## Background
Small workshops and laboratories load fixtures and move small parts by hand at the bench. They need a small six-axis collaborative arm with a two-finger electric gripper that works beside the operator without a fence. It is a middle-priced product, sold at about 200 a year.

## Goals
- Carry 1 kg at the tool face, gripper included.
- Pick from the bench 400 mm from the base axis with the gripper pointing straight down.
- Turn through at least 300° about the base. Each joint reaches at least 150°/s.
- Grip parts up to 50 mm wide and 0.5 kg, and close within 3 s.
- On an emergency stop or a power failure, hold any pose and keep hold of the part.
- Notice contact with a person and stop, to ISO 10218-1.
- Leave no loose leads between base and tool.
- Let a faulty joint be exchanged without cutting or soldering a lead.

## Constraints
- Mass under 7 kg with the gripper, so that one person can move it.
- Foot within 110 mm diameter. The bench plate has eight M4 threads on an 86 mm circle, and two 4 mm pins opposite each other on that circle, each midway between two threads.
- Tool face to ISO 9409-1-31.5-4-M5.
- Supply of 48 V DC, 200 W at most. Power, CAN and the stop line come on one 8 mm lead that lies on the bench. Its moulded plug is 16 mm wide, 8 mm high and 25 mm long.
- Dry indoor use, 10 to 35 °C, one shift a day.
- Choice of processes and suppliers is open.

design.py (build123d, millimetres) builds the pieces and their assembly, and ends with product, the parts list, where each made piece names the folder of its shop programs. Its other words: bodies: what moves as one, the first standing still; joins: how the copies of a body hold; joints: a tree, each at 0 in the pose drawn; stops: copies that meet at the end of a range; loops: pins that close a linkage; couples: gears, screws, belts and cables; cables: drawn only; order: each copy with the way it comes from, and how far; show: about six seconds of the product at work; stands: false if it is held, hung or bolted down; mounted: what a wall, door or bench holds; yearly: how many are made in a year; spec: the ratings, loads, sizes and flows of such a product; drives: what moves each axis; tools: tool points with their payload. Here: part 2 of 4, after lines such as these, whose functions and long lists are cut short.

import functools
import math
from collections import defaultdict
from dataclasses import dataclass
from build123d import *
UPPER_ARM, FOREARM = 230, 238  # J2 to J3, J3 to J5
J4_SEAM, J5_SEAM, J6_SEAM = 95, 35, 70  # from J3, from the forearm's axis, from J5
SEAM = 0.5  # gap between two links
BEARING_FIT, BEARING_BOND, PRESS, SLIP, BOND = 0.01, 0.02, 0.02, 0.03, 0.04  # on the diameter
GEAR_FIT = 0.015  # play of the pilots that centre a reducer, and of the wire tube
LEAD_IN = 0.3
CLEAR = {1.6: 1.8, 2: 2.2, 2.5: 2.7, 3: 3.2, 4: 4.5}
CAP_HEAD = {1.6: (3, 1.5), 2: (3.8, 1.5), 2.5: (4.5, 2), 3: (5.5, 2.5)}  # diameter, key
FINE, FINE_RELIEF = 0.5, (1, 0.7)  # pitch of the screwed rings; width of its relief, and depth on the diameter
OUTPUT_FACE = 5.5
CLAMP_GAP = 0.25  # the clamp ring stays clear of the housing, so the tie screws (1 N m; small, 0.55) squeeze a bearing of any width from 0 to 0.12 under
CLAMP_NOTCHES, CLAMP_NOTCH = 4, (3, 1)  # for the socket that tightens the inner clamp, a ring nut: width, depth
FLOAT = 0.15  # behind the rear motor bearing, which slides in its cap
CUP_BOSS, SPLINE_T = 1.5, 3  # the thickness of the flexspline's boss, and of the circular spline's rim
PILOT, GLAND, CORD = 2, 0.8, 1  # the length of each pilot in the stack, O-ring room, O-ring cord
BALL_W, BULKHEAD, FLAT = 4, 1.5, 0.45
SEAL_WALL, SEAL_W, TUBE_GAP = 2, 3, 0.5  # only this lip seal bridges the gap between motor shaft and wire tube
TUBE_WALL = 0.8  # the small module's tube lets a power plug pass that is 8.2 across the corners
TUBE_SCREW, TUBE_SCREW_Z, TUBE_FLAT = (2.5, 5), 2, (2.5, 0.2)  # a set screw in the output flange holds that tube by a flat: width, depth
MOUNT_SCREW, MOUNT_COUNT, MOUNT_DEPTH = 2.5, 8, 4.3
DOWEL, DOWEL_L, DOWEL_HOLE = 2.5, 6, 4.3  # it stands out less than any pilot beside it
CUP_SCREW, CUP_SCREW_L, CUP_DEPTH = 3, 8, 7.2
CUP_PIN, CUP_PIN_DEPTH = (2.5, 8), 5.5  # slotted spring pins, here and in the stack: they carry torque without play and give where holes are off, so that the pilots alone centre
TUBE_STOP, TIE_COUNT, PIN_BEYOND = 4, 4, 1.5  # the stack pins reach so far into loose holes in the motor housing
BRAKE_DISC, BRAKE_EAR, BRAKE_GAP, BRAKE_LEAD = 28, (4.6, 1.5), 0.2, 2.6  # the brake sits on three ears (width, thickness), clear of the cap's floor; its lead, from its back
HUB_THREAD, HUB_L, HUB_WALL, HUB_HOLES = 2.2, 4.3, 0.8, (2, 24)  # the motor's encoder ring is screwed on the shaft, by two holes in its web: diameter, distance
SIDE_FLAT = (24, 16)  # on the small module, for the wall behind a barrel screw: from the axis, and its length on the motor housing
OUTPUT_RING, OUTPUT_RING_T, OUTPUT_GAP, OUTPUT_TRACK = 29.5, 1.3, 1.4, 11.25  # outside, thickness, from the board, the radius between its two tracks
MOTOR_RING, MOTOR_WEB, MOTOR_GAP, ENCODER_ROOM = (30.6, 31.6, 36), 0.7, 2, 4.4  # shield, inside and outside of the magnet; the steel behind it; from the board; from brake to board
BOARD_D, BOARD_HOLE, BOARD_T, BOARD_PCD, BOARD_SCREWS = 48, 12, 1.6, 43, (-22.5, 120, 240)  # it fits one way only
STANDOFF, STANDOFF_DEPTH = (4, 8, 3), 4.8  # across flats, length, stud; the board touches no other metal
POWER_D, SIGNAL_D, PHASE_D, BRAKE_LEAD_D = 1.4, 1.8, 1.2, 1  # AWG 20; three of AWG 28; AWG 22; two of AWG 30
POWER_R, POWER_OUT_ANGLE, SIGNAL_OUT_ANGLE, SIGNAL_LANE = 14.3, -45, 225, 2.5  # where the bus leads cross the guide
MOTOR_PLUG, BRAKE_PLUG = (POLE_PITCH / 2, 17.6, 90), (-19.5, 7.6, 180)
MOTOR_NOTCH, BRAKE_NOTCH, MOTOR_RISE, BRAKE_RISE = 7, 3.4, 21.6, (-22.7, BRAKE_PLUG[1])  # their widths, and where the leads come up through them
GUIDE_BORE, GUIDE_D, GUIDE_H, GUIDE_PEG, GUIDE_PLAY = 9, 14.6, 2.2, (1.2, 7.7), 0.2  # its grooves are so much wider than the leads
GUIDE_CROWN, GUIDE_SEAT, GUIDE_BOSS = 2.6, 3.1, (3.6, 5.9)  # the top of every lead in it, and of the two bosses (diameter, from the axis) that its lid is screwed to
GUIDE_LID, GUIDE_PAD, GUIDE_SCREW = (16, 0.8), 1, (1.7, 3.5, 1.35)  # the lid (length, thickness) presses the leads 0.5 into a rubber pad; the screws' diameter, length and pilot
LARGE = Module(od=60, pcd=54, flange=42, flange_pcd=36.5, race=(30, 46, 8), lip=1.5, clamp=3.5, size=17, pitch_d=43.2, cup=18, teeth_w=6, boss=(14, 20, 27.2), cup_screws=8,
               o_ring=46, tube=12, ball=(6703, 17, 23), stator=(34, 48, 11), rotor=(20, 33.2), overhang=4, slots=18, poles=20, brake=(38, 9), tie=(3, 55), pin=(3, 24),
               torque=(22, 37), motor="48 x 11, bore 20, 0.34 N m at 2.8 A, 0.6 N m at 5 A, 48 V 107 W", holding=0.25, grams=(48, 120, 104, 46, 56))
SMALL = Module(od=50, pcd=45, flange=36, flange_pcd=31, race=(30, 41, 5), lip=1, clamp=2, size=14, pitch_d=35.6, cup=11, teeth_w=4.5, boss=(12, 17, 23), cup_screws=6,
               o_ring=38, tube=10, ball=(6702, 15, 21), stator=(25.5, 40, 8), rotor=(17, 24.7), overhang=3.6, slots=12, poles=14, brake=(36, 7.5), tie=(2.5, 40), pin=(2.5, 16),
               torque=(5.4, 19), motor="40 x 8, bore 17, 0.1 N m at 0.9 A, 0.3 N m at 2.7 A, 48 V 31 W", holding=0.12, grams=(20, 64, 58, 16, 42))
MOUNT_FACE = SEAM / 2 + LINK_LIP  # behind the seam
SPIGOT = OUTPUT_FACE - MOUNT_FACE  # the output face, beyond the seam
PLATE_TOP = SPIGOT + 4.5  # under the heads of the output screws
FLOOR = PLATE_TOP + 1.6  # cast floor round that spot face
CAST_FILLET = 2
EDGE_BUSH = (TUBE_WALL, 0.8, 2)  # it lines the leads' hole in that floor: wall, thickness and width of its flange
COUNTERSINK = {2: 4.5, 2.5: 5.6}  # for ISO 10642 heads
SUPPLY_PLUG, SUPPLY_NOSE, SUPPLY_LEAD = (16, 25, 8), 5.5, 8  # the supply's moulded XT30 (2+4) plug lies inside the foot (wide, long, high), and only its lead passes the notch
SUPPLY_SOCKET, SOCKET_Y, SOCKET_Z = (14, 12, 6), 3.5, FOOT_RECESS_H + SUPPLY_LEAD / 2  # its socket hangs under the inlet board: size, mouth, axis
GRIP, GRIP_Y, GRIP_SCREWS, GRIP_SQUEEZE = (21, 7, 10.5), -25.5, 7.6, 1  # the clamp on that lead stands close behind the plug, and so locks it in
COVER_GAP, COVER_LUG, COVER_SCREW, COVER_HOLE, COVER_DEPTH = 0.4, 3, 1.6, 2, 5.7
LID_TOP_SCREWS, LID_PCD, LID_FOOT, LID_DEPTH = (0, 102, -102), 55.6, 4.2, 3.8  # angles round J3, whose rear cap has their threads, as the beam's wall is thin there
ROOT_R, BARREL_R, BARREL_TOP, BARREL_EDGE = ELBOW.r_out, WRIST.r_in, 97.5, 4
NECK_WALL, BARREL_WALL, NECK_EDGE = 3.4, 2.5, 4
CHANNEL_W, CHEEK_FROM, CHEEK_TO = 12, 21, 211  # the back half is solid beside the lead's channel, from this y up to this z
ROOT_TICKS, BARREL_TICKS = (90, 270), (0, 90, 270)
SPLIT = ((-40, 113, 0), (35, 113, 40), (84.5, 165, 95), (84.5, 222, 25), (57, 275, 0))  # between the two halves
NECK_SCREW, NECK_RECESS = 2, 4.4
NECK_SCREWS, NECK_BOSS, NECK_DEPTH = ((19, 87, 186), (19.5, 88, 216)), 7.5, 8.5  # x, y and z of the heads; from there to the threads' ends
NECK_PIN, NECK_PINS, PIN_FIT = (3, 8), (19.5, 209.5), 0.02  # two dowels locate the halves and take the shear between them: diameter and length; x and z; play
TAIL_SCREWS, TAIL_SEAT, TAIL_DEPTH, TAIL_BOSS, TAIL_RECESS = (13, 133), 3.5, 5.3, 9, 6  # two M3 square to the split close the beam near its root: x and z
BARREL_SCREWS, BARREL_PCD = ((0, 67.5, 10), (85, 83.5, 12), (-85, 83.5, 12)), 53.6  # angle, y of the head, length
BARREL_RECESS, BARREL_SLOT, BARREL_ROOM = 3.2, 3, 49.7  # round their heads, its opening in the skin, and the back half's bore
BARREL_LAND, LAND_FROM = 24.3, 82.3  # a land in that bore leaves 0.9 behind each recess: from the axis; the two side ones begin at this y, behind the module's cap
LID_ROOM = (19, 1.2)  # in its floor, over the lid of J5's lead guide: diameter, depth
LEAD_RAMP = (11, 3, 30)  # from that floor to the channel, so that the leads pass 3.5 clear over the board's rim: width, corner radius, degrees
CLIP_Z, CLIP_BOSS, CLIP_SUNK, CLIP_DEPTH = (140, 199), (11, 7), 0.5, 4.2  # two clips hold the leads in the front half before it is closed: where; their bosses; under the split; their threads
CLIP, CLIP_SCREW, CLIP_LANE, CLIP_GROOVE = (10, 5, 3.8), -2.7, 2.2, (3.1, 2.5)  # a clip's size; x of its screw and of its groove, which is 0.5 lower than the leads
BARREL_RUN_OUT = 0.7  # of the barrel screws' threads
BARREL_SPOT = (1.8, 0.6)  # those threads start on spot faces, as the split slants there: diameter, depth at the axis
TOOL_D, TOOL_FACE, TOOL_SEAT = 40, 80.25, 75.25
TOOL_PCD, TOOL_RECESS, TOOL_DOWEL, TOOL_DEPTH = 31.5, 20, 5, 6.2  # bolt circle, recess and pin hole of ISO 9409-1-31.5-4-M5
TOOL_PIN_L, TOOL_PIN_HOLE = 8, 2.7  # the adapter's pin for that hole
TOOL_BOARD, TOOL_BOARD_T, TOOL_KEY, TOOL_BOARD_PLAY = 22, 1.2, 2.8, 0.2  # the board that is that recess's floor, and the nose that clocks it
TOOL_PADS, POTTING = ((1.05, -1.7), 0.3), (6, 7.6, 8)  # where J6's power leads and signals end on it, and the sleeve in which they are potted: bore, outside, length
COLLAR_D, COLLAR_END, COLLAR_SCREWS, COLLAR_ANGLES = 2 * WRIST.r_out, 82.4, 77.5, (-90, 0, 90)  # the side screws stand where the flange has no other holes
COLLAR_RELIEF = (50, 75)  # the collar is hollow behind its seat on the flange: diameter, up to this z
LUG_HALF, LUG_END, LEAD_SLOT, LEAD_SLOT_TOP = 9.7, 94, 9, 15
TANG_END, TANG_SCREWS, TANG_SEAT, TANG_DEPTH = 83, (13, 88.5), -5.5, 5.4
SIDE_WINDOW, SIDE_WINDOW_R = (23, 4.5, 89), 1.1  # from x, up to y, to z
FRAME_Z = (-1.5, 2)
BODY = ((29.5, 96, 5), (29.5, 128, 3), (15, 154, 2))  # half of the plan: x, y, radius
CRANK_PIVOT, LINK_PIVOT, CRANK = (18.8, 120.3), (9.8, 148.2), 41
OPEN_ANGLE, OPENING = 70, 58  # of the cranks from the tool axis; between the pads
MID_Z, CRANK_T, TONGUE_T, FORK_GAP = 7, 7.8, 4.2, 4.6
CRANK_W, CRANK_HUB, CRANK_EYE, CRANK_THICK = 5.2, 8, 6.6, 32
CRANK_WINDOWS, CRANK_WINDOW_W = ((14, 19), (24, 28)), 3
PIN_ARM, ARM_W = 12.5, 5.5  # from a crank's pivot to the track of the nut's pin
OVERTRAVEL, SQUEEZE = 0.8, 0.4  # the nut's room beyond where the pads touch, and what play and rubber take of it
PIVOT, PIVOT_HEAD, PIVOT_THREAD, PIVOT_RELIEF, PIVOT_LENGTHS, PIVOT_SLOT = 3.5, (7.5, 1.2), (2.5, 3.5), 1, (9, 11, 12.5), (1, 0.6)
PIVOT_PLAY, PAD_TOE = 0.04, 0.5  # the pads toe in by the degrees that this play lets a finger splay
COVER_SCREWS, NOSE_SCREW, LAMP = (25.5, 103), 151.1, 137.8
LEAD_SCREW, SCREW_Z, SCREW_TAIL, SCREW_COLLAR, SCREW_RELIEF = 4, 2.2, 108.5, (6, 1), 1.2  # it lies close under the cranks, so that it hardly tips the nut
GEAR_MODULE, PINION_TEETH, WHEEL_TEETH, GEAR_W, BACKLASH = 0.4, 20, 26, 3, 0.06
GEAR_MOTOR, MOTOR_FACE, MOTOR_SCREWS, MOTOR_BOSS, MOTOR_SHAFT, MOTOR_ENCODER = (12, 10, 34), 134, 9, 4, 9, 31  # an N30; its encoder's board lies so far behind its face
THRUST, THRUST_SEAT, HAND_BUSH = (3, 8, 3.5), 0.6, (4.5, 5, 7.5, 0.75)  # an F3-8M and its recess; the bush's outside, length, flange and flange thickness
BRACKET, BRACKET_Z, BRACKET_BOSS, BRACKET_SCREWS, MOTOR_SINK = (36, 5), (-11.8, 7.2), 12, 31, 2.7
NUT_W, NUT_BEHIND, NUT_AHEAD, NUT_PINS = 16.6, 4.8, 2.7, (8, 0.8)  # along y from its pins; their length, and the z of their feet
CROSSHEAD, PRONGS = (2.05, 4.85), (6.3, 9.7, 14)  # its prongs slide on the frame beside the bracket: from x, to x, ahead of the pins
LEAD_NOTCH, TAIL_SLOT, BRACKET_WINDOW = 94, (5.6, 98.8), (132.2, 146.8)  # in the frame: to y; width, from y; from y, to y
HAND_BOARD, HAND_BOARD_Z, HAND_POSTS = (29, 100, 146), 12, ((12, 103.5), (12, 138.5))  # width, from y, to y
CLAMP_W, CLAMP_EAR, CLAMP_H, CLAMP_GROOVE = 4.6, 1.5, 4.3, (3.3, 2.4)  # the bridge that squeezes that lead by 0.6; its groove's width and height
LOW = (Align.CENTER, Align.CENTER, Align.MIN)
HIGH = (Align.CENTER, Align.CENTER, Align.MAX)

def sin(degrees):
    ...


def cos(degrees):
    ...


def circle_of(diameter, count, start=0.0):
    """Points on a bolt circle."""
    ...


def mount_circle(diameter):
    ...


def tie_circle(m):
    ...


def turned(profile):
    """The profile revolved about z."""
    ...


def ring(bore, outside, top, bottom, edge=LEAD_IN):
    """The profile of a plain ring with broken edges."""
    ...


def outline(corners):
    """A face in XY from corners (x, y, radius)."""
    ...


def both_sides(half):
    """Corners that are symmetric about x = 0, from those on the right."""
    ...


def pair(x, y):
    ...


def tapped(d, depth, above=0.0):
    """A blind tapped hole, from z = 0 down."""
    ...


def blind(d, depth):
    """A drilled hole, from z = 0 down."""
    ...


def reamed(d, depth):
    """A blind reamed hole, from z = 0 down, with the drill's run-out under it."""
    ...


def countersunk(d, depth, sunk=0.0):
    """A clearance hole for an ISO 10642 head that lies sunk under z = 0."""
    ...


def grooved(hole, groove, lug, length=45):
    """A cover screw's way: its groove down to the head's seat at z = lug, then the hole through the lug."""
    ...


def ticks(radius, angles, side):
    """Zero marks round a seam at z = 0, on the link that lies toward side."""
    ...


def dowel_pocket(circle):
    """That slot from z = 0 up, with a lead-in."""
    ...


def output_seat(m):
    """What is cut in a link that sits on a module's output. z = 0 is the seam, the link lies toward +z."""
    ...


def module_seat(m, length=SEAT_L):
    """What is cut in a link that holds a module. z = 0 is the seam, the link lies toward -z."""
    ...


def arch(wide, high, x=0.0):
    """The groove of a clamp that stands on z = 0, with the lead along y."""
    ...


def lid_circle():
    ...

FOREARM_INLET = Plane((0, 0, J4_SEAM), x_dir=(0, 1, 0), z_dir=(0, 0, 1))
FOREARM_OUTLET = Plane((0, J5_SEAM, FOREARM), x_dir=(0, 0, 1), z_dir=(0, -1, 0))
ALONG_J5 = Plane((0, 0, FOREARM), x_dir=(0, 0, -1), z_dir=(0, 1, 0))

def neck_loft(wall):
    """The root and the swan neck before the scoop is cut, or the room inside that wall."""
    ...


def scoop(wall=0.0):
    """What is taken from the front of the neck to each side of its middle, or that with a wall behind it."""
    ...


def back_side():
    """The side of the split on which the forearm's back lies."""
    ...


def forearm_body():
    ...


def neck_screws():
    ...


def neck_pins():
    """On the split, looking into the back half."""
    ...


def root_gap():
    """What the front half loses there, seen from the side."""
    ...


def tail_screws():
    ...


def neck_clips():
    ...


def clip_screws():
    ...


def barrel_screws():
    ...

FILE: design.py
def barrel_spots():
    """The floors of the spot faces in the front half, looking into the back half."""
    (y, z, _), (end_y, end_z, _) = SPLIT[-2:]
    heads = [place.position for place, _ in barrel_screws()]
    return [Location((p.X, y + (p.Z - z) * (end_y - y) / (end_z - z) - BARREL_SPOT[1], p.Z), (-90, 0, 0)) for p in heads]


@functools.cache
def forearm_room():
    """The cable channel from the root to the barrel, less the screw bosses."""
    with BuildPart() as room:
        add(neck_loft(NECK_WALL))
        add(scoop(NECK_WALL), mode=Mode.SUBTRACT)
        split(bisect_by=Plane.XY.offset(J4_SEAM + FLOOR))
        fillet(room.faces().sort_by(Axis.Z)[0].edges(), CAST_FILLET)
        with Locations(*neck_screws(), *neck_pins()):
            Cylinder(NECK_BOSS / 2, 30, mode=Mode.SUBTRACT)
        for side, place in zip((1, -1), tail_screws()):  # these bosses run into the side walls
            with BuildSketch(Plane(place)):
                with Locations((side * TAIL_BOSS, 0)):
                    SlotOverall(3 * TAIL_BOSS, TAIL_BOSS)
            extrude(amount=15, both=True, mode=Mode.SUBTRACT)
        with BuildSketch(*[Plane(place) for place in neck_clips()]):
            SlotOverall(*CLIP_BOSS)
        extrude(amount=-2 * NECK_WALL, mode=Mode.SUBTRACT)
    return room.part


@functools.cache
def back_room():
    """The back half alone is bolted to J4, and keeps only a channel for the lead."""
    with BuildPart() as room:
        add(forearm_room())
        with BuildSketch(Plane.XY.offset(J4_SEAM)):
            for side in (1, -1):
                add(outline([(side * x, y, r) for x, y, r in ((CHANNEL_W / 2, CHEEK_FROM, 4), (ROOT_R, CHEEK_FROM, 0), (ROOT_R, BARREL_TOP, 0), (CHANNEL_W / 2, BARREL_TOP, 0))]))
        extrude(amount=CHEEK_TO - J4_SEAM, mode=Mode.SUBTRACT)
    return room.part


def barrel_slots():
    """Where the barrel screws' recesses open in the skin: at each head's seat, with z outward and x along J5."""
    return [Plane(place.position, x_dir=(0, 1, 0), z_dir=(math.copysign(1, angle), 0, 0) if angle else (0, 0, 1)) for (place, _), (angle, _, _) in zip(barrel_screws(), BARREL_SCREWS)]


def barrel_rooms():
    """The back half's bore: its plan as seen along J5, and the y at which that ends."""
    rooms = []
    for screws, end in ((BARREL_SCREWS[:1], LAND_FROM), (BARREL_SCREWS, BARREL_TOP - BARREL_WALL)):
        with BuildSketch() as plan:
            Circle(BARREL_ROOM / 2)
            with Locations(*[Rot(0, 0, 180 + angle) * Pos(BARREL_LAND, 0) for angle, _, _ in screws]):
                Rectangle(2, BARREL_R, align=(Align.MIN, Align.CENTER), mode=Mode.SUBTRACT)
        rooms.append((plan.face(), end))
    return rooms


RAMP_START = Vector(0, BARREL_TOP - BARREL_WALL, FOREARM - BARREL_ROOM / 2 + LEAD_RAMP[1] + 0.2)
RAMP_RUN = Vector(0, -sin(LEAD_RAMP[2]), -cos(LEAD_RAMP[2])) * 8


def make_forearm_back():
    rooms = barrel_rooms()
    with BuildPart() as back:
        add(forearm_body())
        add(back_room(), mode=Mode.SUBTRACT)
        for plan, end in rooms:
            extrude(ALONG_J5.offset(J5_SEAM) * plan, end - J5_SEAM, mode=Mode.SUBTRACT)
        with BuildSketch(ALONG_J5.offset(BARREL_TOP - BARREL_WALL)):
            Circle(LID_ROOM[0] / 2)
        extrude(amount=LID_ROOM[1], mode=Mode.SUBTRACT)
        with BuildSketch(Plane(RAMP_START, (1, 0, 0), (0, 1, 0))):
            SlotOverall(LEAD_RAMP[0], 2 * LEAD_RAMP[1])
        extrude(amount=RAMP_RUN.length, dir=RAMP_RUN.normalized(), mode=Mode.SUBTRACT)
        extrude(back_side(), ROOT_R + 5, both=True, mode=Mode.INTERSECT)
        with Locations(FOREARM_INLET):
            add(output_seat(SMALL), mode=Mode.SUBTRACT)
            add(ticks(ROOT_R, ROOT_TICKS, 1), mode=Mode.SUBTRACT)
        for places, d, groove in ((neck_screws(), NECK_SCREW, NECK_RECESS), ([p for p, _ in barrel_screws()], 1.6, BARREL_RECESS)):
            with Locations(*[p * Pos(0, 0, -12) for p in places]):
                add(grooved(CLEAR[d], groove, 12, 50), mode=Mode.SUBTRACT)
        with BuildSketch(*barrel_slots()):
            SlotOverall(2 * BARREL_R, BARREL_SLOT, align=(Align.MIN, Align.CENTER))
        extrude(amount=BARREL_SLOT, mode=Mode.SUBTRACT)
        with Locations(*tail_screws()):
            add(grooved(CLEAR[3], TAIL_RECESS, TAIL_SEAT, 15), mode=Mode.SUBTRACT)
        with Locations(*[p * Rot(180, 0, 0) for p in neck_pins()]):
            add(reamed(NECK_PIN[0] + PIN_FIT, NECK_PIN[1] / 2 + 0.5), mode=Mode.SUBTRACT)
    return back.part


def make_forearm_front():
    with BuildPart() as front:
        add(forearm_body())
        add(forearm_room(), mode=Mode.SUBTRACT)
        with Locations(FOREARM_OUTLET):
            add(module_seat(SMALL, BARREL_TOP - BARREL_WALL - J5_SEAM - MOUNT_FACE), mode=Mode.SUBTRACT)
            add(ticks(BARREL_R, BARREL_TICKS, -1), mode=Mode.SUBTRACT)
        for side in (back_side(), Plane.YZ * root_gap()):
            extrude(side, ROOT_R + 5, both=True, mode=Mode.SUBTRACT)
        with Locations(*neck_screws()):
            add(tapped(NECK_SCREW, NECK_DEPTH), mode=Mode.SUBTRACT)
        with Locations(*tail_screws()):
            add(tapped(3, TAIL_DEPTH, 1), mode=Mode.SUBTRACT)
        with Locations(*neck_pins()):
            add(reamed(NECK_PIN[0] - PRESS, NECK_PIN[1] / 2), mode=Mode.SUBTRACT)
        with Locations(*clip_screws()):
            add(tapped(2, CLIP_DEPTH), mode=Mode.SUBTRACT)
        with Locations(*barrel_spots()):
            Cylinder(BARREL_SPOT[0] / 2, 2 * BARREL_SPOT[1], align=LOW, mode=Mode.SUBTRACT)
        for place, length in barrel_screws():
            with Locations(place):
                add(tapped(1.6, length + BARREL_RUN_OUT), mode=Mode.SUBTRACT)
    return front.part


def make_neck_clip():  # it stands on z = 0
    wide, long, high = CLIP
    with BuildPart() as clip:
        with BuildSketch():
            RectangleRounded(wide, long, 1)
            with Locations((CLIP_SCREW, 0)):
                Circle(CLEAR[2] / 2 + 0.1, mode=Mode.SUBTRACT)
        extrude(amount=CLAMP_EAR)
        extrude(arch(wide - 2 * CLIP_LANE, high, CLIP_LANE), long / 2, both=True)
        extrude(arch(*CLIP_GROOVE, CLIP_LANE), long, both=True, mode=Mode.SUBTRACT)
    return clip.part


# ================================================================ joint modules: the pieces that are made
def cup_circle(m):
    return circle_of(m.boss[1], m.cup_screws)


def cup_pins(m):
    return circle_of(m.boss[2] - CUP_PIN[0] - 2, m.cup_screws // 2, 180 / m.cup_screws)


def stack_pins(m):
    return circle_of(m.pcd, 2, 90)


def brake_circle():
    return circle_of(BOARD_PCD, 3, 90)


def board_circle():
    return [(BOARD_PCD / 2 * cos(angle), BOARD_PCD / 2 * sin(angle)) for angle in BOARD_SCREWS]


def standoff_circle():
    """The same places, seen from the front."""
    return [(x, -y) for x, y in board_circle()]


def pierced(profile, *patterns):
    """A turned piece with patterns of through holes (points, diameter)."""
    with BuildPart() as piece:
        add(turned(profile))
        for points, d in patterns:
            with Locations(*points):
                Hole(d / 2)
    return piece.part


def bearing_housing_profile(m):
    back, bore = m.housing_back, m.race[1] - 3
    return [(bore, 0, LEAD_IN), (m.od - SLIP, 0, 2 * LEAD_IN), (m.od - SLIP, back, LEAD_IN), (m.race[1], back, LEAD_IN), (m.race[1], -m.lip), (bore, -m.lip)]


def bearing_housing(m):
    with BuildPart() as housing:
        add(pierced(bearing_housing_profile(m), (mount_circle(m.pcd), MOUNT_SCREW), (tie_circle(m), m.tie[0])))
        with Locations((m.pcd / 2, 0)):
            add(reamed(DOWEL - PRESS, DOWEL_HOLE), mode=Mode.SUBTRACT)
        with Locations(*[Location((x, y, m.housing_back), (180, 0, 0)) for x, y in stack_pins(m)]):
            add(blind(m.pin[0], m.pin_front - m.housing_back + CLAMP_GAP), mode=Mode.SUBTRACT)
    return housing.part


def clamp_ring_profile(m):
    pilot, floor, inside, lip = m.race[1] - GEAR_FIT, m.spline_front + PILOT + GLAND, m.pitch_d + 1.2, m.cup_top - 0.5
    bore = min(m.flange + 0.5, inside - 0.6)
    return [(bore, m.race_back), (pilot, m.race_back, LEAD_IN), (pilot, m.ring_front), (m.body_d, m.ring_front, LEAD_IN), (m.body_d, m.spline_front, LEAD_IN),
            (m.gland_d, m.spline_front, LEAD_IN), (m.gland_d, floor), (inside, floor), (inside, lip), (bore, lip)]


def clamp_ring(m):
    return pierced(clamp_ring_profile(m), (tie_circle(m), CLEAR[m.tie[0]]), (stack_pins(m), m.pin[0]))


def output_flange_profile(m):
    """The ring nut's thread, the spigot that centres the flexspline and the wire tube's bore are turned in one chucking with the bearing's seat."""
    spigot, end, bore = m.boss[0] - GEAR_FIT, m.cup_top - CUP_BOSS, m.tube + GEAR_FIT
    return [(m.tube - 2 * TUBE_WALL, OUTPUT_FACE, 0.6), (m.flange - SLIP, OUTPUT_FACE, LEAD_IN), (m.flange - SLIP, 0.5 - m.lip), (m.race_d - 1.5, 0.5 - m.lip), (m.race_d - 1.5, -m.lip), (m.race[0], -m.lip),
            (m.race[0], m.cup_top, LEAD_IN), (spigot, m.cup_top), (spigot, end, LEAD_IN), (bore, end, LEAD_IN), (bore, TUBE_STOP), (m.tube - 2 * TUBE_WALL, TUBE_STOP)]


def thread_relief(d, z):
    """The groove that a fine thread runs out in, from z up."""
    wide, deep = FINE_RELIEF
    return turned([(d - deep, z + wide), (d + 2, z + wide), (d + 2, z), (d - deep, z)])


def tube_screw(diameter):
    """On that diameter of the output flange, looking outward."""
    return Location((0, diameter / 2, TUBE_SCREW_Z), (-90, 0, 0))


def tube_thread(m):
    """The diameter at which the set screw's thread begins."""
    return m.tube + 2 * (TUBE_SCREW[1] + 1)


def output_flange(m):
    with BuildPart() as flange:
        add(turned(output_flange_profile(m)))
        with Locations(*[(x, y, OUTPUT_FACE) for x, y in mount_circle(m.flange_pcd)]):
            add(tapped(MOUNT_SCREW, MOUNT_DEPTH), mode=Mode.SUBTRACT)
        with Locations((m.flange_pcd / 2, 0, OUTPUT_FACE)):
            add(reamed(DOWEL - PRESS, DOWEL_HOLE), mode=Mode.SUBTRACT)
        for points, hole in ((cup_circle(m), tapped(CUP_SCREW, CUP_DEPTH)), (cup_pins(m), blind(CUP_PIN[0], CUP_PIN_DEPTH + 0.5))):
            with Locations(*[Location((x, y, m.cup_top), (180, 0, 0)) for x, y in points]):
                add(hole, mode=Mode.SUBTRACT)
        add(thread_relief(m.race[0], m.race_back), mode=Mode.SUBTRACT)
        with Locations(tube_screw(m.flange)):
            add(blind(CLEAR[TUBE_SCREW[0]], (m.flange - tube_thread(m)) / 2), mode=Mode.SUBTRACT)
            Cylinder(TUBE_SCREW[0] / 2, m.flange / 2, align=HIGH, mode=Mode.SUBTRACT)
    return flange.part


def inner_clamp_profile(m):
    return ring(m.race[0], m.race_d - 0.5, m.race_back, m.cup_top, 0.1)


def clamp_notches(m):
    return circle_of(m.race_d - 0.5 + CLAMP_NOTCH[0] - 2 * CLAMP_NOTCH[1], CLAMP_NOTCHES, 45)


def inner_clamp(m):
    """A ring nut, M30 x 0.5, tightened to 20 N m. It bears on the bearing's inner ring alone."""
    return pierced(inner_clamp_profile(m), (clamp_notches(m), CLAMP_NOTCH[0]))


def ring_seat(m):
    return m.tube - 0.6


def wire_tube_profile(m):
    """The output's encoder ring stands on the shoulder at its rear end. With the set screw slack, the two draw out backward as one."""
    bore, shoulder = m.tube - 2 * TUBE_WALL, m.ring_face + OUTPUT_RING_T
    return [(bore, TUBE_STOP, 0.2), (m.tube, TUBE_STOP, LEAD_IN), (m.tube, shoulder, 0.1), (ring_seat(m), shoulder), (ring_seat(m), m.ring_face, 0.15), (bore, m.ring_face, LEAD_IN)]


def wire_tube(m):
    wide, deep = TUBE_FLAT
    with BuildPart() as tube:
        add(turned(wire_tube_profile(m)))
        with Locations(tube_screw(m.tube)):
            Box(m.tube, wide, 2 * deep, mode=Mode.SUBTRACT)
    return tube.part


def side_flat(m):
    """What the small module's motor housing and rear cap lose toward +x."""
    x, length = SIDE_FLAT
    return Pos(x, 0, m.cap_seat + length) * Box(2, m.od, 2 * length, align=(Align.MIN, Align.CENTER, Align.MAX), mode=Mode.PRIVATE)


def motor_housing_profile(m):
    wall, boss_end, winding = m.bulkhead - BULKHEAD, m.ball_front - BALL_W, m.stator[1] - 1
    return [(m.gland_d, m.spline_back, LEAD_IN), (m.body_d, m.spline_back, LEAD_IN), (m.body_d, m.cap_seat, LEAD_IN), (m.stator[1] + BOND, m.cap_seat, LEAD_IN), (m.stator[1] + BOND, m.stack_front),
            (winding, m.stack_front), (winding, wall), (m.boss_d, wall), (m.boss_d, boss_end), (m.ball[2] + BEARING_BOND, boss_end, LEAD_IN), (m.ball[2] + BEARING_BOND, m.ball_front), (m.ball[2] - 1.4, m.ball_front),
            (m.ball[2] - 1.4, m.bulkhead), (m.gland_d, m.bulkhead)]


def motor_housing(m):
    with BuildPart() as housing:
        add(pierced(motor_housing_profile(m), (tie_circle(m), CLEAR[m.tie[0]])))
        with Locations(*[(x, y, m.spline_back) for x, y in stack_pins(m)]):
            add(blind(CLEAR[m.pin[0]], PIN_BEYOND + 1), mode=Mode.SUBTRACT)
        if m is SMALL:
            add(side_flat(m), mode=Mode.SUBTRACT)
    return housing.part


def motor_shaft_profile(m):
    journal, bore, front, end, pilot = m.ball[1] + BEARING_FIT, m.tube + 2 * TUBE_GAP, m.shaft_front, m.shaft_end, m.shaft_end + HUB_THREAD + FINE_RELIEF[0]
    shoulder, collar, seat, tail = m.ball[1] + 1.6, m.rotor[0] + 2, m.rotor[0] - BOND, m.tail_d - SLIP
    return [(bore, front, LEAD_IN), (journal, front, LEAD_IN), (journal, m.ball_front - BALL_W), (shoulder, m.ball_front - BALL_W), (shoulder, m.stack_front + 0.7), (collar, m.stack_front + 0.7),
            (collar, m.stack_front), (seat, m.stack_front), (seat, m.ball_rear + BALL_W, 0.2), (journal, m.ball_rear + BALL_W), (journal, m.ball_rear - 0.2), (tail, m.ball_rear - 0.8),
            (tail, pilot, 0.1), (m.hub_thread, pilot), (m.hub_thread, end, LEAD_IN), (bore, end, LEAD_IN)]


def shaft_flats(m):
    """They drive the wave generator and the brake's hub: distance from the axis, from z, to z."""
    return [(m.ball[1] / 2 - FLAT, m.cup_end, m.shaft_front), (m.hub_thread / 2 + 0.05, m.shaft_end, m.cap_seat - 0.8)]


def beyond_flat(flat):
    x, low, high = flat
    return Pos(x, 0, low) * Box(2, 8, high - low, align=(Align.MIN, Align.CENTER, Align.MIN), mode=Mode.PRIVATE)


def motor_shaft(m):
    with BuildPart() as shaft:
        add(turned(motor_shaft_profile(m)))
        add(thread_relief(m.hub_thread, m.shaft_end + HUB_THREAD), mode=Mode.SUBTRACT)
        add([beyond_flat(flat) for flat in shaft_flats(m)], mode=Mode.SUBTRACT)
    return shaft.part


def rear_cap_profile(m):
    boss_end, pilot, recess, lip = m.ball_rear + BALL_W, m.stator[1] + BOND - SLIP, m.brake[0] + SLIP, m.ball[2] - 1.4
    return [(m.ball[2] + BEARING_BOND, boss_end, LEAD_IN), (m.boss_d, boss_end, LEAD_IN), (m.boss_d, m.cap_face), (pilot, m.cap_face, LEAD_IN), (pilot, m.cap_seat), (m.body_d, m.cap_seat, LEAD_IN),
            (m.body_d, m.cap_back, LEAD_IN), (recess, m.cap_back, LEAD_IN), (recess, m.cap_seat + BRAKE_GAP), (lip, m.cap_seat + BRAKE_GAP), (lip, m.ball_rear - FLOAT), (m.ball[2] + BEARING_BOND, m.ball_rear - FLOAT)]


BRAKE_ANGLE = math.degrees(math.atan2(BRAKE_RISE[1], BRAKE_RISE[0]))  # where the brake's lead comes out, seen from behind


def lead_notch(angle, width, start, end):
    """A notch toward that angle, between two radii."""
    return Rot(0, 0, angle) * outline([(x, side * width / 2, 1.6) for x, side in ((start, -1), (end, -1), (end, 1), (start, 1))])


def cap_notch(m):
    """Open to the rim, so that the motor's leads are laid in with their plug on."""
    return lead_notch(-MOTOR_PLUG[2], MOTOR_NOTCH, m.brake[0] / 2 - 0.5, m.od / 2 + 2)


def rear_cap(m):
    from_behind = lambda points: [Location((x, y, m.cap_back), (180, 0, 0)) for x, y in points]
    with BuildPart() as cap:
        add(pierced(rear_cap_profile(m), (tie_circle(m), CLEAR[m.tie[0]])))
        with Locations(*from_behind(standoff_circle() + brake_circle())):
            add(tapped(2, STANDOFF_DEPTH), mode=Mode.SUBTRACT)
        extrude(Pos(0, 0, m.cap_back) * cap_notch(m), m.cap_face - m.cap_back, mode=Mode.SUBTRACT)
        if m is SMALL:
            add(side_flat(m), mode=Mode.SUBTRACT)
        else:
            with Locations(*from_behind(lid_circle())):
                add(tapped(COVER_SCREW, LID_DEPTH), mode=Mode.SUBTRACT)
    return cap.part


def make_large_bearing_housing():
    return bearing_housing(LARGE)


def make_small_bearing_housing():
    return bearing_housing(SMALL)


def make_large_clamp_ring():
    return clamp_ring(LARGE)


def make_small_clamp_ring():
    return clamp_ring(SMALL)


def make_large_output_flange():
    return output_flange(LARGE)


def make_small_output_flange():
    return output_flange(SMALL)


def make_large_inner_clamp():
    return inner_clamp(LARGE)


def make_small_inner_clamp():
    return inner_clamp(SMALL)


def make_large_wire_tube():
    return wire_tube(LARGE)


def make_small_wire_tube():
    return wire_tube(SMALL)


def make_large_motor_housing():
    return motor_housing(LARGE)


def make_small_motor_housing():
    return motor_housing(SMALL)


def make_large_motor_shaft():
    return motor_shaft(LARGE)


def make_small_motor_shaft():
    return motor_shaft(SMALL)


def make_large_rear_cap():
    return rear_cap(LARGE)


def make_small_rear_cap():
    return rear_cap(SMALL)


def drive_board_plan():
    with BuildSketch() as plan:
        Circle(BOARD_D / 2)
        Circle(BOARD_HOLE / 2, mode=Mode.SUBTRACT)
        add([lead_notch(MOTOR_PLUG[2], MOTOR_NOTCH, MOTOR_PLUG[1] + 1, BOARD_D), lead_notch(BRAKE_ANGLE, BRAKE_NOTCH, math.hypot(*BRAKE_RISE) - BRAKE_NOTCH / 2, BOARD_D)], mode=Mode.SUBTRACT)
        with Locations(*board_circle()):
            Circle(CLEAR[2] / 2, mode=Mode.SUBTRACT)
        with Locations((0, GUIDE_PEG[1])):
            Circle(GUIDE_PEG[0] / 2 + 0.1, mode=Mode.SUBTRACT)
    return plan.face()


def make_drive_board():
    with BuildPart() as board:
        extrude(drive_board_plan(), BOARD_T)
    return board.part


def guide_screws():
    return circle_of(2 * GUIDE_BOSS[1], 2, 90)


def make_lead_guide():
    """It lines the board's hole and rounds the leads' way into the wire tube; its lid clamps both ends of what twists. It stands on z = 0."""
    bore, sleeve, foot, far = GUIDE_BORE / 2, BOARD_HOLE - 0.2, 0.5 - OUTPUT_GAP - BOARD_T, GUIDE_D
    with BuildPart() as guide:
        add(turned([(GUIDE_BORE, GUIDE_H), (GUIDE_D, GUIDE_H), (GUIDE_D, 0), (sleeve, 0), (sleeve, foot, LEAD_IN), (GUIDE_BORE, foot, LEAD_IN)]))
        with Locations((0, GUIDE_PEG[1])):
            Cylinder(GUIDE_PEG[0], GUIDE_H / 2, align=LOW)
            Cylinder(GUIDE_PEG[0] / 2, BOARD_T, align=HIGH)
        with Locations(*guide_screws()):
            Cylinder(GUIDE_BOSS[0] / 2, GUIDE_SEAT, align=LOW)
            Cylinder(GUIDE_SCREW[2] / 2, GUIDE_SEAT, align=LOW, mode=Mode.SUBTRACT)
        for lane, angle, d, count in ((0, POWER_OUT_ANGLE, POWER_D, 2), (SIGNAL_LANE, SIGNAL_OUT_ANGLE, SIGNAL_D, 1)):
            floor, width = GUIDE_CROWN - d, count * d + GUIDE_PLAY
            with Locations((0, lane, floor)):  # the leads that arrive cross it
                Box(2 * far, width, GUIDE_H, align=LOW, mode=Mode.SUBTRACT)
            way_down = outline([(0, foot, 0), (bore, foot, 0), (bore, floor, 1.5), (far, floor, 0), (far, GUIDE_H, 0), (0, GUIDE_H, 0)])
            extrude(Rot(0, 0, angle) * (Plane.XZ * way_down), width / 2, both=True, mode=Mode.SUBTRACT)  # those that leave
    return guide.part


def guide_lid_plan():
    with BuildSketch() as plan:
        SlotOverall(GUIDE_LID[0], GUIDE_D, rotation=90)
        with Locations(*guide_screws()):
            Circle(GUIDE_SCREW[0] / 2 + 0.1, mode=Mode.SUBTRACT)
    return plan.face()


def make_guide_lid():
    with BuildPart() as lid:
        extrude(guide_lid_plan(), GUIDE_LID[1])
    return lid.part


def guide_pad_plan():
    boss, radius = GUIDE_BOSS
    with BuildSketch() as plan:
        SlotOverall(GUIDE_LID[0], GUIDE_D, rotation=90)
        Rectangle(2 * GUIDE_D, 2 * radius, mode=Mode.INTERSECT)
        with Locations(*guide_screws()):
            Circle(boss / 2 + GUIDE_PLAY, mode=Mode.SUBTRACT)
    return plan.face()


def make_guide_pad():
    with BuildPart() as pad:
        extrude(guide_pad_plan(), GUIDE_PAD)
    return pad.part

# ================================================================ joint modules: the units that are bought
def bearing_ring(bore, outside, width, inner, gap=0.1):
    """One ring of a rolling bearing, standing on z = 0; its seals reach to the other ring."""
    middle = (bore + outside) / 2
    if inner:
        return turned([(bore, width, 0.2), (middle - 1, width), (middle - 1, width - 0.4), (middle - gap, width - 0.4), (middle - gap, 0.4), (middle - 1, 0.4), (middle - 1, 0), (bore, 0, 0.2)])
    return turned([(outside, width, 0.2), (outside, 0, 0.2), (middle + 1, 0), (middle + 1, 0.4), (middle, 0.4), (middle, width - 0.4), (middle + 1, width - 0.4), (middle + 1, width)])


def make_race(m, inner):
    return bearing_ring(*m.race, inner)


def make_ball_ring(m, inner):
    return bearing_ring(*m.ball[1:], BALL_W, inner)


def make_circular_spline(m):
    teeth, clear, pilot, front, mesh = m.pitch_d + 0.1, m.pitch_d + 1.2, m.gland_d - GEAR_FIT, m.spline_front + PILOT, m.cup_end + m.teeth_w
    return pierced([(teeth, mesh, 0.2), (clear, mesh), (clear, front), (pilot, front, 0.2), (pilot, m.spline_front), (m.body_d, m.spline_front, 0.2), (m.body_d, m.spline_back, 0.2), (pilot, m.spline_back),
                    (pilot, m.cup_end, 0.2), (teeth, m.cup_end, 0.2)], (tie_circle(m), CLEAR[m.tie[0]]), (stack_pins(m), m.pin[0]))


def make_flexspline(m):
    boss, skin, wall, inside = m.cup_top - CUP_BOSS, m.cup_top - CUP_BOSS + 0.4, m.pitch_d - 0.6, m.pitch_d - 1.4
    return pierced([(m.boss[0], m.cup_top), (m.boss[2], m.cup_top), (m.boss[2], skin), (wall, skin, 0.4), (wall, m.cup_end + m.teeth_w), (m.pitch_d, m.cup_end + m.teeth_w), (m.pitch_d, m.cup_end), (inside, m.cup_end),
                    (inside, boss, 0.2), (m.boss[0], boss)], (cup_circle(m), CLEAR[CUP_SCREW]), (cup_pins(m), CUP_PIN[0]))


def with_flat(profile, x, low, high):
    """A hub whose bore has a flat."""
    with BuildPart() as hub:
        add(turned(profile))
        add(beyond_flat((x + SLIP, low, high)) & Pos(0, 0, low) * Cylinder(x + 1, high - low, align=LOW, mode=Mode.PRIVATE))
    return hub.part


def make_wave_generator(m):
    """The nose of its hub holds the lip seal."""
    bore, outside, front, hub, seal, nose = m.ball[1] - PRESS, m.pitch_d - 1.5, m.cup_end + m.teeth_w, m.ball[1] + 1.6, m.tube + 2 * SEAL_WALL, m.shaft_front + SEAL_W
    return with_flat([(bore, m.shaft_front), (seal, m.shaft_front), (seal, nose, LEAD_IN), (seal + 3, nose), (seal + 3, front), (outside - 9, front), (outside - 9, front - 0.5), (outside - 3, front - 0.5),
                      (outside - 3, front), (outside, front, 0.2), (outside, m.cup_end, 0.2), (hub, m.cup_end), (hub, m.ball_front), (bore, m.ball_front, 0.2)], shaft_flats(m)[0][0], m.cup_end + 0.5, m.shaft_front)


def make_seal(m):
    """Its lip runs on the wire tube and looks toward the grease."""
    outside = m.tube + 2 * SEAL_WALL
    return turned([(outside, SEAL_W), (outside, 0, LEAD_IN), (m.tube + 1, 0), (m.tube - 0.2, SEAL_W - 0.6), (m.tube + 0.8, SEAL_W - 0.3), (m.tube + 2, 0.9), (outside - 1.4, 0.9), (outside - 1.4, SEAL_W)])


def make_edge_bush(m):
    """Its flange lies on z = 0, and its bore is the wire tube's."""
    (wall, thick, wide), foot = EDGE_BUSH, SPIGOT - PLATE_TOP + 0.1
    return turned([(m.tube - 2 * wall, thick, 0.6), (m.tube + 2 * wide, thick, LEAD_IN), (m.tube + 2 * wide, 0), (m.tube + 2 * PRESS, 0), (m.tube + 2 * PRESS, foot, LEAD_IN), (m.tube - 2 * wall, foot, LEAD_IN)])


def make_stator(m):
    bore, outside, stack = m.stator
    with BuildPart() as stator:
        add(turned([(bore, m.stack_front), (outside, m.stack_front), (outside, m.stack_back), (bore, m.stack_back)]))
        with BuildSketch(Plane.XY.offset(m.winding_end)):  # one coil on each tooth
            with PolarLocations((bore + outside - 1) / 4, m.slots, -MOTOR_PLUG[2]):
                RectangleRounded((outside - bore) / 2 - 2, math.pi * bore / m.slots - 0.6, 1.2)
        extrude(amount=stack + 2 * m.overhang)
    return stator.part


def make_rotor(m):
    with BuildPart() as rotor:
        add(turned([(m.rotor[0], m.stack_front, 0.2), (m.rotor[1], m.stack_front), (m.rotor[1], m.stack_back), (m.rotor[0], m.stack_back, 0.2)]))
        with BuildSketch(Plane.XY.offset(m.stack_back)):  # gaps between the magnets
            with PolarLocations(m.rotor[1] / 2, m.poles):
                Rectangle(3, 0.6)
        extrude(amount=m.stator[2], mode=Mode.SUBTRACT)
    return rotor.part


def make_brake_body(m):
    """From the front: counter plate; disc; armature; the magnet, an unbroken ring with three ears."""
    outside, bore, hub, front, (wide, thick) = m.brake[0], m.tail_d + 2 * HUB_WALL + 0.6, m.ball[1] + 5.6, m.cap_seat, BRAKE_EAR
    with BuildPart() as body:
        add(turned([(hub, front), (outside, front, LEAD_IN), (outside, m.brake_back, LEAD_IN), (bore, m.brake_back, LEAD_IN), (bore, front - 3.3), (hub, front - 3.3), (hub, front - 2.2),
                    (BRAKE_DISC + 0.6, front - 2.2), (BRAKE_DISC + 0.6, front - 1), (hub, front - 1)]))
        with BuildSketch(Plane.XY.offset(m.cap_back)):
            for ear in brake_circle():
                SlotArc(Edge.make_line(Vector(ear) * (outside - wide) / BOARD_PCD, ear), wide)
            with Locations(*brake_circle()):
                Circle(CLEAR[2] / 2, mode=Mode.SUBTRACT)
        extrude(amount=-thick)
    return body.part


def make_brake_disc(m):
    hub, front, back = m.ball[1] + 5, m.cap_seat - 1.1, m.cap_seat - 3.1
    return with_flat([(m.tail_d, front, 0.2), (BRAKE_DISC, front), (BRAKE_DISC, front - 1), (hub, front - 1), (hub, back), (m.tail_d, back)], shaft_flats(m)[1][0], back, front - 0.2)


def make_motor_ring(m):
    """A steel cup, centred by its hub's mouth and screwed against the shaft's end with 1 N m, 25 times what its inertia asks. Its rim is the shield."""
    (shield, inside, outside), hub, end, face, hole = MOTOR_RING, m.tail_d + 2 * HUB_WALL, m.shaft_end, m.board_seat + MOTOR_GAP, m.tube + 2 * TUBE_GAP
    mouth = end + HUB_THREAD + FINE_RELIEF[0] / 2
    with BuildPart() as cup:
        add(turned([(m.tail_d, end + HUB_L, 0.1), (hub, end + HUB_L), (hub, end), (outside, end), (outside, face), (inside, face), (inside, m.ring_face), (shield, m.ring_face),
                    (shield, end - MOTOR_WEB), (hole, end - MOTOR_WEB), (hole, end), (m.hub_thread, end), (m.hub_thread, mouth), (m.tail_d, mouth)]))
        with Locations(*circle_of(HUB_HOLES[1], 2)):
            Hole(HUB_HOLES[0] / 2)
    return cup.part


def make_output_ring(m):
    return turned(ring(ring_seat(m) + BEARING_BOND, OUTPUT_RING, m.ring_face + OUTPUT_RING_T, m.ring_face, 0.1))


def make_o_ring(m):
    with BuildPart() as o_ring:
        Torus((m.o_ring + CORD) / 2, CORD / 2)
    return o_ring.part


def make_flat_socket(size):
    """Header and latched plug on z = 0; the lead leaves at the origin toward -x."""
    across, deep, high = size
    with BuildPart() as socket:
        Box(deep, across, high, align=(Align.MIN, Align.CENTER, Align.MIN))
        with Locations((0, across / 2, 0), (0, -across / 2, 0)):
            Box(1, 1.4, 2 * high, mode=Mode.SUBTRACT)
        with Locations((deep / 3, 0, high)):
            Box(0.4, across, 0.6, mode=Mode.SUBTRACT)
    return socket.part


def make_upright_socket(size):
    """Header and plug that hang under z = 0."""
    with BuildPart() as socket:
        Box(size[1], size[0], size[2], align=HIGH)
        chamfer(socket.edges().filter_by(Axis.Z).group_by(Axis.X)[0], 0.6)
    return socket.part


def make_supply_socket():
    """Its mouth lies on z = 0 and looks to +z."""
    wide, deep, high = SUPPLY_SOCKET
    with BuildPart() as socket:
        with BuildSketch():
            RectangleRounded(wide, high, 1)
        extrude(amount=-deep)
        with BuildSketch():
            RectangleRounded(wide - 1.6, high - 1.6, 0.6)
        extrude(amount=-SUPPLY_NOSE - 0.3, mode=Mode.SUBTRACT)
    return socket.part


def make_supply_plug():
    """Its shoulder lies on z = 0, its nose looks to -z."""
    wide, long, high = SUPPLY_PLUG
    with BuildPart() as plug:
        with BuildSketch():
            RectangleRounded(wide, high, 2)
        extrude(amount=long)
        with BuildSketch():
            RectangleRounded(SUPPLY_SOCKET[0] - 1.7, SUPPLY_SOCKET[2] - 1.7, 0.6)
        extrude(amount=-SUPPLY_NOSE)
        Cylinder((SUPPLY_LEAD - BOND) / 2, SOCKET_Y - GRIP_Y + GRIP[1] / 2, align=LOW)
    return plug.part


# ================================================================ screws and pins
def keyed(profile, key, top, depth):
    with BuildPart() as screw:
        add(turned(profile))
        with BuildSketch(Plane.XY.offset(top)):
            RegularPolygon(key / 2, 6, major_radius=False)
        extrude(amount=-depth, mode=Mode.SUBTRACT)
    return screw.part


def shank(d, length):
    return [(d, -length, 0.12 * d), (0, -length)]


def make_cap_screw(d, length):
    head, key = CAP_HEAD[d]
    return keyed([(0, d), (head, d, 0.08 * d), (head, 0), (d, 0), *shank(d, length)], key, d, 0.55 * d)


def make_flat_screw(d, length):
    head = COUNTERSINK[d]
    return keyed([(0, 0), (head, 0), (d, (d - head) / 2), *shank(d, length)], 0.62 * d, 0, 0.5 * d)


def make_button_screw(length):
    return keyed([(0, 1.65), (2.6, 1.65), (5.7, 0.4), (5.7, 0), (3, 0), *shank(3, length)], 2, 1.65, 1)


def make_pan_screw(d, length, head, high):
    with BuildPart() as screw:
        add(turned([(0, high), (head, high, 0.45 * high), (head, 0), (d, 0), *shank(d, length)]))
        with BuildSketch(Plane.XY.offset(high)):
            Rectangle(0.55 * head, 0.12 * head)
            Rectangle(0.12 * head, 0.55 * head)
        extrude(amount=-0.6 * high, mode=Mode.SUBTRACT)
    return screw.part


def make_pin(d, length):
    return turned([(0, length), (d, length, 0.1 * d), (d, 0, 0.1 * d), (0, 0)])


def make_spring_pin(d, length):
    """ISO 8752, as it sits in its hole; its slot looks toward +y."""
    with BuildPart() as pin:
        add(turned([(0.6 * d, length), (0.8 * d, length), (d, length - 0.2 * d), (d, 0.2 * d), (0.8 * d, 0), (0.6 * d, 0)]))
        Box(0.12 * d, d, length, align=(Align.CENTER, Align.MIN, Align.MIN), mode=Mode.SUBTRACT)
    return pin.part


def make_set_screw(d, length):
    return keyed([(0, 0), (d, 0), *shank(d, length)], 0.52 * d, 0, 0.78 * d)


def make_standoff():
    flats, length, stud = STANDOFF
    with BuildPart() as standoff:
        with BuildSketch():
            RegularPolygon(flats / 2, 6, major_radius=False)
        extrude(amount=length)
        add(turned([(0, 0), (2, 0), *shank(2, stud)]))
        with Locations((0, 0, length)):
            Cylinder(1, length - stud, align=HIGH, mode=Mode.SUBTRACT)
    return standoff.part


def make_nut(d, flats, high):
    with BuildPart() as nut:
        with BuildSketch():
            RegularPolygon(flats / 2, 6, major_radius=False)
            Circle(d / 2, mode=Mode.SUBTRACT)
        extrude(amount=high)
        add(turned([(0, 0), (flats / cos(30), 0, 0.12 * d), (flats / cos(30), high, 0.12 * d), (0, high)]), mode=Mode.INTERSECT)
    return nut.part


def make_sleeve(bore, outside, length):
    return turned([(bore, length), (outside, length), (outside, 0), (bore, 0)])


# ================================================================ tool flange and adapter
TOOL_INLET = Plane.XY.offset(J6_SEAM)
TOOL_BACK = J6_SEAM + SEAM / 2
HAND = Plane((0, 0, 0), x_dir=(-1, 0, 0), z_dir=(0, 1, 0))  # the gripper's frame on the tool's


def collar_screws(diameter):
    """On that diameter, looking outward."""
    return [Rot(0, 0, angle) * Location((diameter / 2, 0, COLLAR_SCREWS), (0, 90, 0)) for angle in COLLAR_ANGLES]


def tool_flange_profile():
    m, seat, floor = SMALL, J6_SEAM + SPIGOT, TOOL_FACE - TOOL_DEPTH
    return [(TOOL_RECESS, TOOL_FACE, LEAD_IN), (TOOL_D - SLIP, TOOL_FACE, 0.5), (TOOL_D - SLIP, TOOL_BACK, LEAD_IN), (m.flange, TOOL_BACK, LEAD_IN), (m.flange, seat),
            (TOOL_BOARD + TOOL_BOARD_PLAY, seat, LEAD_IN), (TOOL_BOARD + TOOL_BOARD_PLAY, floor), (TOOL_RECESS, floor)]


def make_tool_flange():
    m, thick = SMALL, TOOL_FACE - J6_SEAM - SPIGOT
    with BuildPart() as flange:
        add(turned(tool_flange_profile()))
        with Locations((0, 0, TOOL_FACE)):
            with Locations(*mount_circle(m.flange_pcd)):
                CounterBoreHole(CLEAR[MOUNT_SCREW] / 2, 2.5, TOOL_FACE - TOOL_SEAT, thick)
            with Locations(*circle_of(TOOL_PCD, 4, 45)):
                Hole(5 / 2)
            with Locations((-TOOL_PCD / 2, 0)):
                Hole(TOOL_DOWEL / 2)
        with Locations((0, 0, J6_SEAM + SPIGOT)):
            add(dowel_pocket(m.flange_pcd), mode=Mode.SUBTRACT)
            with Locations((0, TOOL_BOARD / 2)):
                Cylinder((TOOL_KEY + TOOL_BOARD_PLAY) / 2, thick - TOOL_DEPTH, align=LOW, mode=Mode.SUBTRACT)
        with Locations(*collar_screws(TOOL_D)):
            add(tapped(2, 5), mode=Mode.SUBTRACT)
    return flange.part


def tool_board_plan(corner=1):
    with BuildSketch() as plan:
        Circle(TOOL_BOARD / 2 + corner)
        with Locations((0, TOOL_BOARD / 2)):
            Circle(TOOL_KEY / 2 - TOOL_BOARD_PLAY + corner)
        offset(amount=-corner)
    return plan.face()


def make_tool_board():  # carries the tool socket, the tool's fuse and the bus's terminator
    with BuildPart() as board:
        extrude(tool_board_plan(), TOOL_BOARD_T)
    return board.part


def make_potting_sleeve():
    return make_sleeve(*POTTING)


def adapter_profile():
    return [(0, LUG_END), (COLLAR_D, LUG_END, LEAD_IN), (COLLAR_D, TOOL_BACK, LEAD_IN), (COLLAR_RELIEF[0], TOOL_BACK, LEAD_IN), COLLAR_RELIEF,
            (TOOL_D, COLLAR_RELIEF[1], LEAD_IN), (TOOL_D, TOOL_FACE), (0, TOOL_FACE)]


def tang_screws(y):
    return [Location((side * TANG_SCREWS[0], y, TANG_SCREWS[1]), (90, 0, 0)) for side in (1, -1)]


def make_tool_adapter():
    with BuildPart() as adapter:
        add(turned(adapter_profile()))
        with BuildSketch(Plane.XY.offset(COLLAR_END)):  # leaves the lugs
            Rectangle(COLLAR_D + 2, COLLAR_D + 2)
            Rectangle(COLLAR_D + 2, 2 * LUG_HALF, mode=Mode.SUBTRACT)
            Rectangle(LEAD_SLOT, COLLAR_D)
        extrude(amount=LUG_END - COLLAR_END, mode=Mode.SUBTRACT)
        with BuildSketch(Plane.XY.offset(COLLAR_END)):
            with Locations((0, (LEAD_SLOT_TOP - LEAD_SLOT / 2) / 2)):
                SlotOverall(LEAD_SLOT_TOP + LEAD_SLOT / 2, LEAD_SLOT, rotation=90)
        extrude(amount=TOOL_FACE - COLLAR_END, mode=Mode.SUBTRACT)
        with Locations((0, sum(FRAME_Z) / 2, TANG_END)):
            Box(COLLAR_D + 2, FRAME_Z[1] - FRAME_Z[0] + SLIP, LUG_END - TANG_END, align=LOW, mode=Mode.SUBTRACT)
        for side in (1, -1):
            with BuildSketch(Plane.YZ.offset(side * SIDE_WINDOW[0])):
                with Locations((0, (TANG_END + SIDE_WINDOW[2]) / 2)):
                    RectangleRounded(2 * SIDE_WINDOW[1], SIDE_WINDOW[2] - TANG_END, SIDE_WINDOW_R)
            extrude(amount=side * COLLAR_D / 2, mode=Mode.SUBTRACT)
        with Locations(*collar_screws(COLLAR_D)):
            add(countersunk(2, (COLLAR_D - TOOL_D) / 2 + 1, LEAD_IN), mode=Mode.SUBTRACT)
        with Locations(Location((-TOOL_PCD / 2, 0, TOOL_FACE), (180, 0, 0))):
            add(reamed(TOOL_DOWEL - PRESS, TOOL_PIN_HOLE), mode=Mode.SUBTRACT)
        with Locations(*tang_screws(-LUG_HALF)):
            CounterBoreHole(CLEAR[3] / 2, 3, TANG_SEAT + LUG_HALF, LUG_HALF)
        with Locations(*tang_screws(FRAME_Z[1])):
            add(tapped(3, TANG_DEPTH), mode=Mode.SUBTRACT)
    return adapter.part


# ================================================================ gripper
def reach(angle):
    return Vector(sin(angle), cos(angle)) * CRANK


SHUT_ANGLE = math.degrees(math.asin((reach(OPEN_ANGLE).X - OPENING / 2) / CRANK))
SWING = OPEN_ANGLE - SHUT_ANGLE
STROKE = 2 * PIN_ARM * math.tan(math.radians(SWING / 2))  # of the nut
NUT_PIN = (CRANK_PIVOT[0] - PIN_ARM, CRANK_PIVOT[1] + STROKE / 2)  # with the fingers open
NUT_FRONT, NUT_BACK = NUT_PIN[1] + NUT_AHEAD, NUT_PIN[1] - NUT_BEHIND
MOTOR_Z = SCREW_Z - GEAR_MODULE * (PINION_TEETH + WHEEL_TEETH) / 2
BRACKET_FRONT = MOTOR_FACE + BRACKET[1]
THRUST_BACK = MOTOR_FACE + THRUST_SEAT - THRUST[2]
GEAR_BACK = BRACKET_FRONT + HAND_BUSH[3] + 0.1
ARM_ANGLE = OPEN_ANGLE + 90 - SWING / 2  # between a crank and its slotted arm
KNUCKLE = Vector(CRANK_PIVOT) - Vector(LINK_PIVOT)  # a finger's rear pivot from its front one
PAD_FACE = OPENING / 2 - LINK_PIVOT[0] - reach(OPEN_ANGLE).X
TONGUE = (MID_Z - TONGUE_T / 2, MID_Z + TONGUE_T / 2)
LINK_GAP = (FRAME_Z[0] - 0.15, FRAME_Z[1] + 0.15)
RUNNING = PIVOT + PIVOT_PLAY  # these bores are masked in anodising


def frame_corners():
    (x, rear, r), *front = [(x - 0.5, y, r) for x, y, r in BODY]
    notch, tang = LEAD_SLOT / 2, SIDE_WINDOW[0]
    return both_sides([(notch, LEAD_NOTCH, 2), (notch, TANG_END, 0.5), (tang, TANG_END, 0.5), (tang, rear, 2), (x, rear, 3), *front])


def frame_opening():
    """From the rear: the way in for the lead screw's tail, the nut's guide, room for the thrust bearing, and the window for bracket and wheel."""
    (tail, start), back, guide, passage, window = TAIL_SLOT, NUT_BACK - STROKE - OVERTRAVEL, NUT_W + 0.1, THRUST[1] + 0.6, BRACKET_BOSS + 0.1
    steps = ((tail, start, 1.6), (tail, back, 0), (guide, back, 1.6), (guide, NUT_FRONT, 1.6), (passage, NUT_FRONT, 0), (passage, BRACKET_WINDOW[0], 0), (window, BRACKET_WINDOW[0], 1.6), (window, BRACKET_WINDOW[1], 1.6))
    return outline(both_sides([(wide / 2, y, r) for wide, y, r in steps]))


def bracket_screws():
    return pair(BRACKET_SCREWS / 2, MOTOR_FACE + BRACKET[1] / 2)


def board_posts():
    return [p for post in HAND_POSTS for p in pair(*post)]


def frame_holes():
    """Reamed holes and drilled ones by diameter, and tapped ones by thread."""
    return {RUNNING: pair(*LINK_PIVOT), PIVOT - PRESS: pair(*CRANK_PIVOT)}, {CLEAR[3]: pair(*TANG_SCREWS), 2.4: [*pair(*COVER_SCREWS), (0, NOSE_SCREW)]}, {2: board_posts()}


def make_gripper_frame():
    with BuildPart() as frame:
        with BuildSketch(Plane.XY.offset(FRAME_Z[0])):
            add(outline(frame_corners()))
            add(frame_opening(), mode=Mode.SUBTRACT)
            for holes in frame_holes():
                for d, points in holes.items():
                    with Locations(*points):
                        Circle(d / 2, mode=Mode.SUBTRACT)
        extrude(amount=FRAME_Z[1] - FRAME_Z[0])
        with Locations(*[(x, y, FRAME_Z[1]) for x, y in bracket_screws()]):
            add(countersunk(2, 4, 0.1), mode=Mode.SUBTRACT)
    return frame.part


def along_y(y, z):
    """A place on an axis of the gripper's drive; z looks forward and y down."""
    return Location((0, y, z), (-90, 0, 0))


def bracket_outline():
    """From behind: a bar under the frame and a boss that stands up through it, with a relief in each corner between them."""
    (foot, top), half, boss, seat = BRACKET_Z, BRACKET[0] / 2, BRACKET_BOSS / 2, FRAME_Z[0]
    return outline(both_sides([(half, foot, 1), (half, seat, 0.3), (boss + 4, seat, 0), (boss + 4, seat - 2, 1.6), (boss, seat - 2, 1.6), (boss, top, 3)]))


def make_motor_bracket():
    with BuildPart() as bracket:
        extrude(Plane.XZ.offset(-BRACKET_FRONT) * bracket_outline(), BRACKET[1])
        with Locations(along_y(BRACKET_FRONT, MOTOR_Z)):
            Hole((MOTOR_BOSS + SLIP) / 2)
            with GridLocations(MOTOR_SCREWS, 0, 2, 1):
                CounterBoreHole(CLEAR[1.6] / 2, 3.5 / 2, MOTOR_SINK)
        with Locations(along_y(MOTOR_FACE, SCREW_Z) * Rot(180, 0, 0)):
            CounterBoreHole((HAND_BUSH[0] - PRESS) / 2, (THRUST[1] + 0.1) / 2, THRUST_SEAT)
        with Locations(*[(x, y, FRAME_Z[0]) for x, y in bracket_screws()]):
            add(tapped(2, 5.2), mode=Mode.SUBTRACT)
    return bracket.part


def crosshead_corners():
    inner, outer, ahead = PRONGS
    return both_sides([(outer, NUT_BACK, 1.8), (outer, NUT_PIN[1] + ahead, 1), (inner, NUT_PIN[1] + ahead, 1), (inner, NUT_FRONT, 1.6)])


def nut_body():
    return outline(both_sides([(NUT_W / 2, NUT_BACK, 1.8), (NUT_W / 2, NUT_FRONT, 1.8)]))


def make_drive_nut():
    with BuildPart() as nut:
        extrude(Pos(0, 0, CROSSHEAD[0]) * outline(crosshead_corners()), CROSSHEAD[1] - CROSSHEAD[0])
        extrude(Pos(0, 0, FRAME_Z[0]) * nut_body(), CROSSHEAD[0] - FRAME_Z[0])
        with Locations(*[(x, y, CROSSHEAD[1]) for x, y in pair(*NUT_PIN)]):
            add(reamed(DOWEL - PRESS, CROSSHEAD[1] - NUT_PINS[1]), mode=Mode.SUBTRACT)
        with Locations(along_y(NUT_FRONT, SCREW_Z)):
            Hole(LEAD_SCREW / 2)
    return nut.part


def arm_slot():
    """Where the nut's pin runs, from the crank's pivot."""
    return [Vector(cos(ARM_ANGLE), sin(ARM_ANGLE)) * r for r in (PIN_ARM - 0.3, math.hypot(PIN_ARM, STROKE / 2 + OVERTRAVEL) + 0.3)]


def crank_plan():
    """The crank along x from its pivot, with its slotted arm."""
    with BuildSketch() as plan:
        Circle(CRANK_HUB / 2)
        SlotArc(Edge.make_line((0, 0), (CRANK, 0)), CRANK_W)
        SlotArc(Edge.make_line((0, 0), arm_slot()[1]), ARM_W)
        with Locations((CRANK, 0)):
            Circle(CRANK_EYE / 2)
        fillet([v for v in plan.vertices() if 2 < v.X < CRANK - 1 and abs(v.Y) > 1 or -4 < v.X < 0 < v.Y < 4.1], 2.1)
    return plan.face()


def make_crank():
    with BuildPart() as crank:
        extrude(crank_plan(), CRANK_T / 2, both=True)
        for side in (1, -1):  # thinned at the tongue and at the arm
            with BuildSketch(Plane.XY.offset(side * TONGUE_T / 2)):
                with Locations((CRANK_THICK, 0)):
                    Rectangle(20, 20, align=(Align.MIN, Align.CENTER))
                with Locations(Rot(0, 0, ARM_ANGLE) * Pos(CRANK_HUB / 2 + 1.5, 0)):
                    Rectangle(20, 10, align=(Align.MIN, Align.CENTER))
            extrude(amount=side * CRANK_T, mode=Mode.SUBTRACT)
        with BuildSketch():
            SlotArc(Edge.make_line(*arm_slot()), DOWEL + PIVOT_PLAY)
            with Locations((0, 0), (CRANK, 0)):
                Circle(RUNNING / 2)
        extrude(amount=CRANK_T, both=True, mode=Mode.SUBTRACT)
        with BuildSketch(Plane.XZ):
            for start, end in CRANK_WINDOWS:
                with Locations(((start + end) / 2, 0)):
                    RectangleRounded(end - start, CRANK_WINDOW_W, 1.1)
        extrude(amount=CRANK_W, both=True, mode=Mode.SUBTRACT)
    return crank.part
